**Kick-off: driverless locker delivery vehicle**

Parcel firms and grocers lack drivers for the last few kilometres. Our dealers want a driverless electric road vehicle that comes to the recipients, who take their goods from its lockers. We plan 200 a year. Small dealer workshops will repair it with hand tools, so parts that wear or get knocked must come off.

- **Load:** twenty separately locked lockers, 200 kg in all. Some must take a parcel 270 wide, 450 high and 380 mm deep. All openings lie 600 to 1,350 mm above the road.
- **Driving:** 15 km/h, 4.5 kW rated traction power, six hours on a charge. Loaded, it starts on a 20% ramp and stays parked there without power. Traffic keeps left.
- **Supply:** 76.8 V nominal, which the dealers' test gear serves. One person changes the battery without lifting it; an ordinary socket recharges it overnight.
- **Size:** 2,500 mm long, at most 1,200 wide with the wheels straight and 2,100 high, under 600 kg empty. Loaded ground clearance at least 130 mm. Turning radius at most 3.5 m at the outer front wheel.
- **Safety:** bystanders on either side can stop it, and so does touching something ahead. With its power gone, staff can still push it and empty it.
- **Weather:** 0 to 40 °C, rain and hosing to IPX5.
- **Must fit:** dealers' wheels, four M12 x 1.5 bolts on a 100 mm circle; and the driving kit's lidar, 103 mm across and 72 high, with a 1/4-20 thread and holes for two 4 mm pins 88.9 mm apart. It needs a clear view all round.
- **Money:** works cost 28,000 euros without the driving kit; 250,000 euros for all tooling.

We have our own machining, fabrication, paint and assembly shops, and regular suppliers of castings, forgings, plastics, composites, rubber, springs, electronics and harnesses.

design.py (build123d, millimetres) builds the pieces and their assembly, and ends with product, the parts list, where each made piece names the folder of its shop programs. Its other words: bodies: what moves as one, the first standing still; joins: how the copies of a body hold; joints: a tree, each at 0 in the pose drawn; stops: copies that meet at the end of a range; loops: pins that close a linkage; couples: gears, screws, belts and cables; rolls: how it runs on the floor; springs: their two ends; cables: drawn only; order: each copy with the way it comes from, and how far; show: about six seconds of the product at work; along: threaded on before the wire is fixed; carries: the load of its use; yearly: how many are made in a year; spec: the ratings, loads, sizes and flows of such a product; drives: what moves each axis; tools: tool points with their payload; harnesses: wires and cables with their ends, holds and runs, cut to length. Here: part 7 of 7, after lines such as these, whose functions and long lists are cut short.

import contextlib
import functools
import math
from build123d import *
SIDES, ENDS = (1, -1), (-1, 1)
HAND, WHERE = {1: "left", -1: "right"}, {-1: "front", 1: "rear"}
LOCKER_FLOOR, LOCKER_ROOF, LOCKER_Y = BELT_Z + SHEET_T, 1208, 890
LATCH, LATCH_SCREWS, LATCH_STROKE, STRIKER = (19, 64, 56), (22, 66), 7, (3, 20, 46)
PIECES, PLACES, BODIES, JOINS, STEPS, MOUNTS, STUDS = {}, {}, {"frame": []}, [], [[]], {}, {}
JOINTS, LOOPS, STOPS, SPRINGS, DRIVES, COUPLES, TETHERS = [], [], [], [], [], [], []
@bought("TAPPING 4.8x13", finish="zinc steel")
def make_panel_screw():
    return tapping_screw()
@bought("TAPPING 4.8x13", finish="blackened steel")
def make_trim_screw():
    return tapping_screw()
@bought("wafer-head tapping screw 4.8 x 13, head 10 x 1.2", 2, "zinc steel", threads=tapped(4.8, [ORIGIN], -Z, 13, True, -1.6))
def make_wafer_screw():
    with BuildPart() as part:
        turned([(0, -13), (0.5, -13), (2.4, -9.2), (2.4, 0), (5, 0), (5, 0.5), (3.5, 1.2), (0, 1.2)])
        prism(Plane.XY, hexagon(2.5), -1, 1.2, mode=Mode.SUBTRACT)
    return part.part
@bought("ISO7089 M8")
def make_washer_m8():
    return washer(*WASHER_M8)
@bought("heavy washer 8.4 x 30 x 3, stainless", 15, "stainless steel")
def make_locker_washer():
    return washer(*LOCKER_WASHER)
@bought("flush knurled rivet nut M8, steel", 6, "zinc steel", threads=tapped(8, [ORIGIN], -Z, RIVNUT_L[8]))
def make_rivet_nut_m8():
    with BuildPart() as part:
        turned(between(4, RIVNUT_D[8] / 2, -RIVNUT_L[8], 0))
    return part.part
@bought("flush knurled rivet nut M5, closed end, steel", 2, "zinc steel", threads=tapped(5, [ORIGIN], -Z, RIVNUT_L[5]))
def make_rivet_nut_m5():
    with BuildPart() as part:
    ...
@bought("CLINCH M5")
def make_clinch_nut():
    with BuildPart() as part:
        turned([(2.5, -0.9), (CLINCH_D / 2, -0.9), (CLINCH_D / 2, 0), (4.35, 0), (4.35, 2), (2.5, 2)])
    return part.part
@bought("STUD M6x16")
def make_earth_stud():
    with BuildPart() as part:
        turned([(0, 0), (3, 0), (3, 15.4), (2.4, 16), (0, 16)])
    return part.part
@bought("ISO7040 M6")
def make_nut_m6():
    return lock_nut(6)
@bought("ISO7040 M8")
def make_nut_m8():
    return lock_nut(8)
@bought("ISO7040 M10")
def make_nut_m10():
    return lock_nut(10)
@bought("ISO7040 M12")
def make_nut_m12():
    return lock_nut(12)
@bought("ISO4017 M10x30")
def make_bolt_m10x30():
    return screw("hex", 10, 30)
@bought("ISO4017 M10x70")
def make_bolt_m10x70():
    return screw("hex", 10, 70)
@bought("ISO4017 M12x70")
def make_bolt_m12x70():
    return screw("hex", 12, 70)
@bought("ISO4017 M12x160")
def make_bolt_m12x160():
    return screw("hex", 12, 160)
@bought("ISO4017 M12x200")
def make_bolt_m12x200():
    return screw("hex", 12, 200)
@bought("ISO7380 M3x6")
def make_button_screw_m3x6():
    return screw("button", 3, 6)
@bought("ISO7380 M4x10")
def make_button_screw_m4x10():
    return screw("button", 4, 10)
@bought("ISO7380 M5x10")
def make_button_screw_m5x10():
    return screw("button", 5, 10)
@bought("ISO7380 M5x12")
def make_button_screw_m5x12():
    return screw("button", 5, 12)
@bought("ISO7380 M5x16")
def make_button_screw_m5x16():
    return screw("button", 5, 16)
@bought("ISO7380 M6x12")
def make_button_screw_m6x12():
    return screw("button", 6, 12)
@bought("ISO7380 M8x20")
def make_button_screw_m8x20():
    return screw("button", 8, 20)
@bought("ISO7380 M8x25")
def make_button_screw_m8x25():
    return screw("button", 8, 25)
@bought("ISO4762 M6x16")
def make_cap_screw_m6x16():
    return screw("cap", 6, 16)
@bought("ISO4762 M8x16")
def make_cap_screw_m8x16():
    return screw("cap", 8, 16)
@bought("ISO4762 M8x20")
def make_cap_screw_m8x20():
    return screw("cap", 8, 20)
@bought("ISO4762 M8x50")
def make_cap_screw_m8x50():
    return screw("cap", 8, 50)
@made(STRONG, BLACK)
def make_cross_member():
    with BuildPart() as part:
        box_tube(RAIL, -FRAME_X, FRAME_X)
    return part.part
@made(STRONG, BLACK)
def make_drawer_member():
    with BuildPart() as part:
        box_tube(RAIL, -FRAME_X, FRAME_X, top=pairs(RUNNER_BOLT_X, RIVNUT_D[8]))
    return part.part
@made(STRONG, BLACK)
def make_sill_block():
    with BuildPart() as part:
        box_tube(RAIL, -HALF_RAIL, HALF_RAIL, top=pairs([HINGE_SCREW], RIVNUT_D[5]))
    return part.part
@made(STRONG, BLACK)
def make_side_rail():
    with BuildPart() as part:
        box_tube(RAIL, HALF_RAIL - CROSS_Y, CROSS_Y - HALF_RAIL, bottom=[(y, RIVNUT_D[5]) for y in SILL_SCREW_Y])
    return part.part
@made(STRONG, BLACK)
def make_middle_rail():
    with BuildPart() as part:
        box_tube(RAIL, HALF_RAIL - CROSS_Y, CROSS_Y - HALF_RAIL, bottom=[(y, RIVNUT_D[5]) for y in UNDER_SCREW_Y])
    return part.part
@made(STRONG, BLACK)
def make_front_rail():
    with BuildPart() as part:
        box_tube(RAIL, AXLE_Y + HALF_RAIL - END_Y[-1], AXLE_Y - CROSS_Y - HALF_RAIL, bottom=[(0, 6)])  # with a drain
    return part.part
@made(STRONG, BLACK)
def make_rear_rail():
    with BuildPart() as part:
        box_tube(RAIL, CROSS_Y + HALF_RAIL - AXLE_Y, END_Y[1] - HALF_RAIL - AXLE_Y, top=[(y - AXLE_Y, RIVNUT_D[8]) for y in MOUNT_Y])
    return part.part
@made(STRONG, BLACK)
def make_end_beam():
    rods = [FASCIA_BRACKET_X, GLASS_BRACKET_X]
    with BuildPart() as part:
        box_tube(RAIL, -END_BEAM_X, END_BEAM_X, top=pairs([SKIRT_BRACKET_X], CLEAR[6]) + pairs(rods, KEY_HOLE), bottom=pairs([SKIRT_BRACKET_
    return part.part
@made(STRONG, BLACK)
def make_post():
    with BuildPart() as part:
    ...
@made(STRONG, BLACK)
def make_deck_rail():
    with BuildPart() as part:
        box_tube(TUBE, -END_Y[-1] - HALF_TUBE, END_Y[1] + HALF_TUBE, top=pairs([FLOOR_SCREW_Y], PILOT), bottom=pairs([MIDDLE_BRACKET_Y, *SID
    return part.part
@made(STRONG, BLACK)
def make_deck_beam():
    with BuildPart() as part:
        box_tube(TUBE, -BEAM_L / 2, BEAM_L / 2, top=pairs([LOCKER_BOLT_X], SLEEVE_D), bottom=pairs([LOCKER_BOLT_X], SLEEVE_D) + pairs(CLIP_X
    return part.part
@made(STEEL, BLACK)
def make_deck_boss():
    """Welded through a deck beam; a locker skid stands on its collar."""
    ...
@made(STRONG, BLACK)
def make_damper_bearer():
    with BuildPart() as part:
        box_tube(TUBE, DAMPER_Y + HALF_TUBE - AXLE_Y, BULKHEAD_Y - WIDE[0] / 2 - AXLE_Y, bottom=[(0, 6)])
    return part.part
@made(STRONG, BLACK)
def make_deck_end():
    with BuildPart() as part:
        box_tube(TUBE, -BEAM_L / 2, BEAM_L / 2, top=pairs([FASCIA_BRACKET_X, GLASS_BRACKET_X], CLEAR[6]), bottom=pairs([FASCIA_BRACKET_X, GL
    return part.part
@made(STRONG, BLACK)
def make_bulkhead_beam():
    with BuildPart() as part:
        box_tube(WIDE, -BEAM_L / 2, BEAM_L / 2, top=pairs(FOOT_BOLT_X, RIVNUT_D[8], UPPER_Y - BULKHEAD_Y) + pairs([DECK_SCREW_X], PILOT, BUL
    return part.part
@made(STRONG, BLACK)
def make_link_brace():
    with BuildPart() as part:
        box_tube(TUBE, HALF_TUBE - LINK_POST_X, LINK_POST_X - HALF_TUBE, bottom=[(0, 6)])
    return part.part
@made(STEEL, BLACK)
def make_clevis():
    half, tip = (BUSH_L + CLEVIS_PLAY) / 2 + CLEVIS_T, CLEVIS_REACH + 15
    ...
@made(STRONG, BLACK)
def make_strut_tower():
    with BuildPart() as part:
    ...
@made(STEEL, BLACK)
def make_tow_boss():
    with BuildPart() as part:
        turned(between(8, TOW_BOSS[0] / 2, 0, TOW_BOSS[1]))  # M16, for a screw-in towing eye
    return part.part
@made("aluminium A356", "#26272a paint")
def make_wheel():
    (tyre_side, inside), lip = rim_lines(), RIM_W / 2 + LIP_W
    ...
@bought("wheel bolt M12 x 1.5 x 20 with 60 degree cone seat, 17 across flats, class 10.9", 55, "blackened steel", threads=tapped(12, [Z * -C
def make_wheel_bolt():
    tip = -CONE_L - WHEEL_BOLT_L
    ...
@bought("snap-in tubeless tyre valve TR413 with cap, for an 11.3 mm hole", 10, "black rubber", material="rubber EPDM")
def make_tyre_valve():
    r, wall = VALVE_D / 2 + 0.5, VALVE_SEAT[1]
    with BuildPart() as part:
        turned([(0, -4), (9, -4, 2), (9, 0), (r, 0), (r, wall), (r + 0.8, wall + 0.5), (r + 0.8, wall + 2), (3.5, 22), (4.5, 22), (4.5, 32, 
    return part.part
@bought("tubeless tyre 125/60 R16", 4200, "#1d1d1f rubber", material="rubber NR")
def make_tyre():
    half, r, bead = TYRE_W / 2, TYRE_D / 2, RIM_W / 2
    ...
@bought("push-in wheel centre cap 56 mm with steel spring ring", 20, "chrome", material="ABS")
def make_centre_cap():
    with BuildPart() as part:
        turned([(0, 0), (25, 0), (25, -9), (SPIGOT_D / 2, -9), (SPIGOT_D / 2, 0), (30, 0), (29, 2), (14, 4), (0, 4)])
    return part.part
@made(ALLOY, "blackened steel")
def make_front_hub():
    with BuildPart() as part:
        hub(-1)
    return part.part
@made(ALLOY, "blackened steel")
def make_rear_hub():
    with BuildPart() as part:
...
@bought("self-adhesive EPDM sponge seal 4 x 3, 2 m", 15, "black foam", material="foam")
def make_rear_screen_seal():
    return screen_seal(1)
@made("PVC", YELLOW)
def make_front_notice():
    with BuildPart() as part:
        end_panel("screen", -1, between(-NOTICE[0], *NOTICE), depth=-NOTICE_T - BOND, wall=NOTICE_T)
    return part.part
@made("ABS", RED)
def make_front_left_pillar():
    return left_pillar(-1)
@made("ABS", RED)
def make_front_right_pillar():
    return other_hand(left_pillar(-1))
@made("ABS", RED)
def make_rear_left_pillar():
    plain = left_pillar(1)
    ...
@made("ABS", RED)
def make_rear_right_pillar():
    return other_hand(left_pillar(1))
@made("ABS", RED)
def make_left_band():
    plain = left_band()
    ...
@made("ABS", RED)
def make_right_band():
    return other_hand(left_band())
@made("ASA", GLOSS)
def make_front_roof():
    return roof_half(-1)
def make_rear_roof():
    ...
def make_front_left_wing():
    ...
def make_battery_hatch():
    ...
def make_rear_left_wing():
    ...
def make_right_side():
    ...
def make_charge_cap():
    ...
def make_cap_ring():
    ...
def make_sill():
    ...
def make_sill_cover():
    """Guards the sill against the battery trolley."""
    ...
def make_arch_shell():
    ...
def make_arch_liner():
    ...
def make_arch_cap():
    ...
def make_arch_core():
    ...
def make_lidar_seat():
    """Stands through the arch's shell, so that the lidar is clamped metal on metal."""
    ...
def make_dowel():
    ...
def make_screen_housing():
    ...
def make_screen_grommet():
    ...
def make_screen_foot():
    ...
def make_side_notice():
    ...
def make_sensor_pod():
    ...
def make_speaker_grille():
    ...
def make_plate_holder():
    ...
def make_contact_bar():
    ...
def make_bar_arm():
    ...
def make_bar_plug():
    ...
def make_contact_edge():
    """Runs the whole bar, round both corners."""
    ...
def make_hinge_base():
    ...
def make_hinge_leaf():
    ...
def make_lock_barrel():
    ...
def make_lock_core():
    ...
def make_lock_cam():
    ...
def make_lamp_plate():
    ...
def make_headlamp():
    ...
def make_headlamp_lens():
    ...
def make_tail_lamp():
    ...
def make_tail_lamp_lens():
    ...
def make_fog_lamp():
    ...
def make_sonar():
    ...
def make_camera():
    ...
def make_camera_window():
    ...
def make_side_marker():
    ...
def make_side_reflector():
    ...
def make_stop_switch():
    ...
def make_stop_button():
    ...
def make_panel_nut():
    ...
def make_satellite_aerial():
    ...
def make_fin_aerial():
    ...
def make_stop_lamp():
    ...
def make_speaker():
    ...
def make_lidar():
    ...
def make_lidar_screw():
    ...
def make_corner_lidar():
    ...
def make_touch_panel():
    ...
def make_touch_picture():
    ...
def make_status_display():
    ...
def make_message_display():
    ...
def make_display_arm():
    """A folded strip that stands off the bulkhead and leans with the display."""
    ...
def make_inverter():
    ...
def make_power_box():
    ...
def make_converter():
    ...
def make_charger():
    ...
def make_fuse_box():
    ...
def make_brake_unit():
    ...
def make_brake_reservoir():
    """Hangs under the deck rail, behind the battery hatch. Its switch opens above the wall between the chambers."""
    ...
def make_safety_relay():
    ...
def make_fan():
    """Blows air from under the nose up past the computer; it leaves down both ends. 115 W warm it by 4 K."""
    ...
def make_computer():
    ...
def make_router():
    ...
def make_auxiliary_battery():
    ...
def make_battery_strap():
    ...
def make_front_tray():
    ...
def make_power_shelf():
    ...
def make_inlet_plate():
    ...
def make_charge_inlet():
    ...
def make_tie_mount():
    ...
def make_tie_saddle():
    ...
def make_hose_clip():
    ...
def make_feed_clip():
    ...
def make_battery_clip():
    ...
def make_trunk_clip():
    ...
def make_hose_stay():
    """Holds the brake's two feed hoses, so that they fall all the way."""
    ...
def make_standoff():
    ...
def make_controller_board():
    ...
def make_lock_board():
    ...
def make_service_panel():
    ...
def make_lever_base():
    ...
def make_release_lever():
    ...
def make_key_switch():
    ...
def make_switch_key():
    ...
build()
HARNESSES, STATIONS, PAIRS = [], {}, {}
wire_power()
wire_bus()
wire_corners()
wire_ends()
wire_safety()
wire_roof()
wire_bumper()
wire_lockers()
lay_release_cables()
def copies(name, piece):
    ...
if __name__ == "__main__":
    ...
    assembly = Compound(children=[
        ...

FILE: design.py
        *copies("Rear roof", make_rear_roof()),  # Rear roof
        *copies("Front left wing", make_front_left_wing()),  # Front left wing
        *copies("Battery hatch", make_battery_hatch()),  # Battery hatch
        *copies("Rear left wing", make_rear_left_wing()),  # Rear left wing
        *copies("Right side", make_right_side()),  # Right side
        *copies("Charge cap", make_charge_cap()),  # Charge cap
        *copies("Cap ring", make_cap_ring()),  # Cap ring
        *copies("Sill", make_sill()),  # Sill
        *copies("Sill cover", make_sill_cover()),  # Sill cover
        *copies("Arch shell", make_arch_shell()),  # Arch shell
        *copies("Arch liner", make_arch_liner()),  # Arch liner
        *copies("Arch cap", make_arch_cap()),  # Arch cap
        *copies("Arch core", make_arch_core()),  # Arch core
        *copies("Lidar seat", make_lidar_seat()),  # Lidar seat
        *copies("Dowel", make_dowel()),  # Dowel
        *copies("Screen housing", make_screen_housing()),  # Screen housing
        *copies("Screen grommet", make_screen_grommet()),  # Screen grommet
        *copies("Screen foot", make_screen_foot()),  # Screen foot
        *copies("Side notice", make_side_notice()),  # Side notice
        *copies("Sensor pod", make_sensor_pod()),  # Sensor pod
        *copies("Speaker grille", make_speaker_grille()),  # Speaker grille
        *copies("Plate holder", make_plate_holder()),  # Plate holder
        *copies("Contact bar", make_contact_bar()),  # Contact bar
        *copies("Bar arm", make_bar_arm()),  # Bar arm
        *copies("Bar plug", make_bar_plug()),  # Bar plug
        *copies("Contact edge", make_contact_edge()),  # Contact edge
        *copies("Hinge base", make_hinge_base()),  # Hinge base
        *copies("Hinge leaf", make_hinge_leaf()),  # Hinge leaf
        *copies("Lock barrel", make_lock_barrel()),  # Lock barrel
        *copies("Lock core", make_lock_core()),  # Lock core
        *copies("Lock cam", make_lock_cam()),  # Lock cam
        *copies("Lamp plate", make_lamp_plate()),  # Lamp plate
        *copies("Headlamp", make_headlamp()),  # Headlamp
        *copies("Headlamp lens", make_headlamp_lens()),  # Headlamp lens
        *copies("Tail lamp", make_tail_lamp()),  # Tail lamp
        *copies("Tail lamp lens", make_tail_lamp_lens()),  # Tail lamp lens
        *copies("Fog lamp", make_fog_lamp()),  # Fog lamp
        *copies("Sonar", make_sonar()),  # Sonar
        *copies("Camera", make_camera()),  # Camera
        *copies("Camera window", make_camera_window()),  # Camera window
        *copies("Side marker", make_side_marker()),  # Side marker
        *copies("Side reflector", make_side_reflector()),  # Side reflector
        *copies("Stop switch", make_stop_switch()),  # Stop switch
        *copies("Stop button", make_stop_button()),  # Stop button
        *copies("Panel nut", make_panel_nut()),  # Panel nut
        *copies("Satellite aerial", make_satellite_aerial()),  # Satellite aerial
        *copies("Fin aerial", make_fin_aerial()),  # Fin aerial
        *copies("Stop lamp", make_stop_lamp()),  # Stop lamp
        *copies("Speaker", make_speaker()),  # Speaker
        *copies("Lidar", make_lidar()),  # Lidar
        *copies("Lidar screw", make_lidar_screw()),  # Lidar screw
        *copies("Corner lidar", make_corner_lidar()),  # Corner lidar
        *copies("Touch panel", make_touch_panel()),  # Touch panel
        *copies("Touch picture", make_touch_picture()),  # Touch picture
        *copies("Status display", make_status_display()),  # Status display
        *copies("Message display", make_message_display()),  # Message display
        *copies("Display arm", make_display_arm()),  # Display arm
        *copies("Inverter", make_inverter()),  # Inverter
        *copies("Power box", make_power_box()),  # Power box
        *copies("Converter", make_converter()),  # Converter
        *copies("Charger", make_charger()),  # Charger
        *copies("Fuse box", make_fuse_box()),  # Fuse box
        *copies("Brake unit", make_brake_unit()),  # Brake unit
        *copies("Brake reservoir", make_brake_reservoir()),  # Brake reservoir
        *copies("Safety relay", make_safety_relay()),  # Safety relay
        *copies("Fan", make_fan()),  # Fan
        *copies("Computer", make_computer()),  # Computer
        *copies("Router", make_router()),  # Router
        *copies("Auxiliary battery", make_auxiliary_battery()),  # Auxiliary battery
        *copies("Battery strap", make_battery_strap()),  # Battery strap
        *copies("Front tray", make_front_tray()),  # Front tray
        *copies("Power shelf", make_power_shelf()),  # Power shelf
        *copies("Inlet plate", make_inlet_plate()),  # Inlet plate
        *copies("Charge inlet", make_charge_inlet()),  # Charge inlet
        *copies("Tie mount", make_tie_mount()),  # Tie mount
        *copies("Tie saddle", make_tie_saddle()),  # Tie saddle
        *copies("Hose clip", make_hose_clip()),  # Hose clip
        *copies("Feed clip", make_feed_clip()),  # Feed clip
        *copies("Battery clip", make_battery_clip()),  # Battery clip
        *copies("Trunk clip", make_trunk_clip()),  # Trunk clip
        *copies("Hose stay", make_hose_stay()),  # Hose stay
        *copies("Standoff", make_standoff()),  # Standoff
        *copies("Controller board", make_controller_board()),  # Controller board
        *copies("Lock board", make_lock_board()),  # Lock board
        *copies("Service panel", make_service_panel()),  # Service panel
        *copies("Lever base", make_lever_base()),  # Lever base
        *copies("Release lever", make_release_lever()),  # Release lever
        *copies("Key switch", make_key_switch()),  # Key switch
        *copies("Switch key", make_switch_key()),  # Switch key
    ])

STILL = {"left output": 0}
product = {
    "name": "Driverless locker delivery vehicle",
    "yearly": 200,
    "pieces": PIECES,
    "bodies": BODIES,
    "joins": JOINS,
    "joints": JOINTS,
    "stops": STOPS,
    "loops": LOOPS,
    "couples": COUPLES,
    "springs": SPRINGS,
    "drives": DRIVES,
    "rolls": {"along": [0, -1, 0], "wheels": [[f"{WHERE[end]} {HAND[side]} wheel", f"Tyre-{2 * i + k + 1}"] for i, end in enumerate(ENDS) for k, side in enumerate(SIDES)], "driven_by": "rear left wheel"},
    "tools": [{"on": "Locker floor-1", "at": [0, 0, LOCKER_FLOOR], "payload_kg": 200}],  # 10 kg a locker, an estimate
    "carries": [{"on": ["Locker floor-1"], "newtons": 2000}],
    "cables": TETHERS,
    "harnesses": HARNESSES,
    "order": STEPS[0],
    "show": [
        {"move": {"drive": 200, "rear left wheel": 200, "steering": 40, "front left suspension": 8, "front right suspension": 8, **STILL}, "seconds": 1.2},
        {"move": {"drive": 400, "rear left wheel": 400, "steering": -40, "rear left suspension": 18, "rear right suspension": 4, **STILL}, "seconds": 1.4},
        {"move": {"drive": 540, "rear left wheel": 540, "steering": 0, "front left suspension": 0, "front right suspension": 0, "rear left suspension": 0, "rear right suspension": 0, **STILL}, "seconds": 1.2},
        {"move": {"latch left 2": LATCH_STROKE, "latch left 4": LATCH_STROKE, "latch right 3a": LATCH_STROKE}, "light": True, "seconds": 0.3},
        {"move": {"door left 2": 95, "door left 4": 95, "door right 3a": 95}, "seconds": 1.2},
        {"move": {"door left 2": 0, "door left 4": 0, "door right 3a": 0}, "seconds": 1},
        {"move": {"latch left 2": 0, "latch left 4": 0, "latch right 3a": 0}, "seconds": 0.2},
    ],
    "spec": {"size": [None, 2500, None], "grams": 490000, "volts": 76.8, "watts": 4500, "run_hours": 6, "mates": [["Front hub-1", "PCD 100"]]},
}
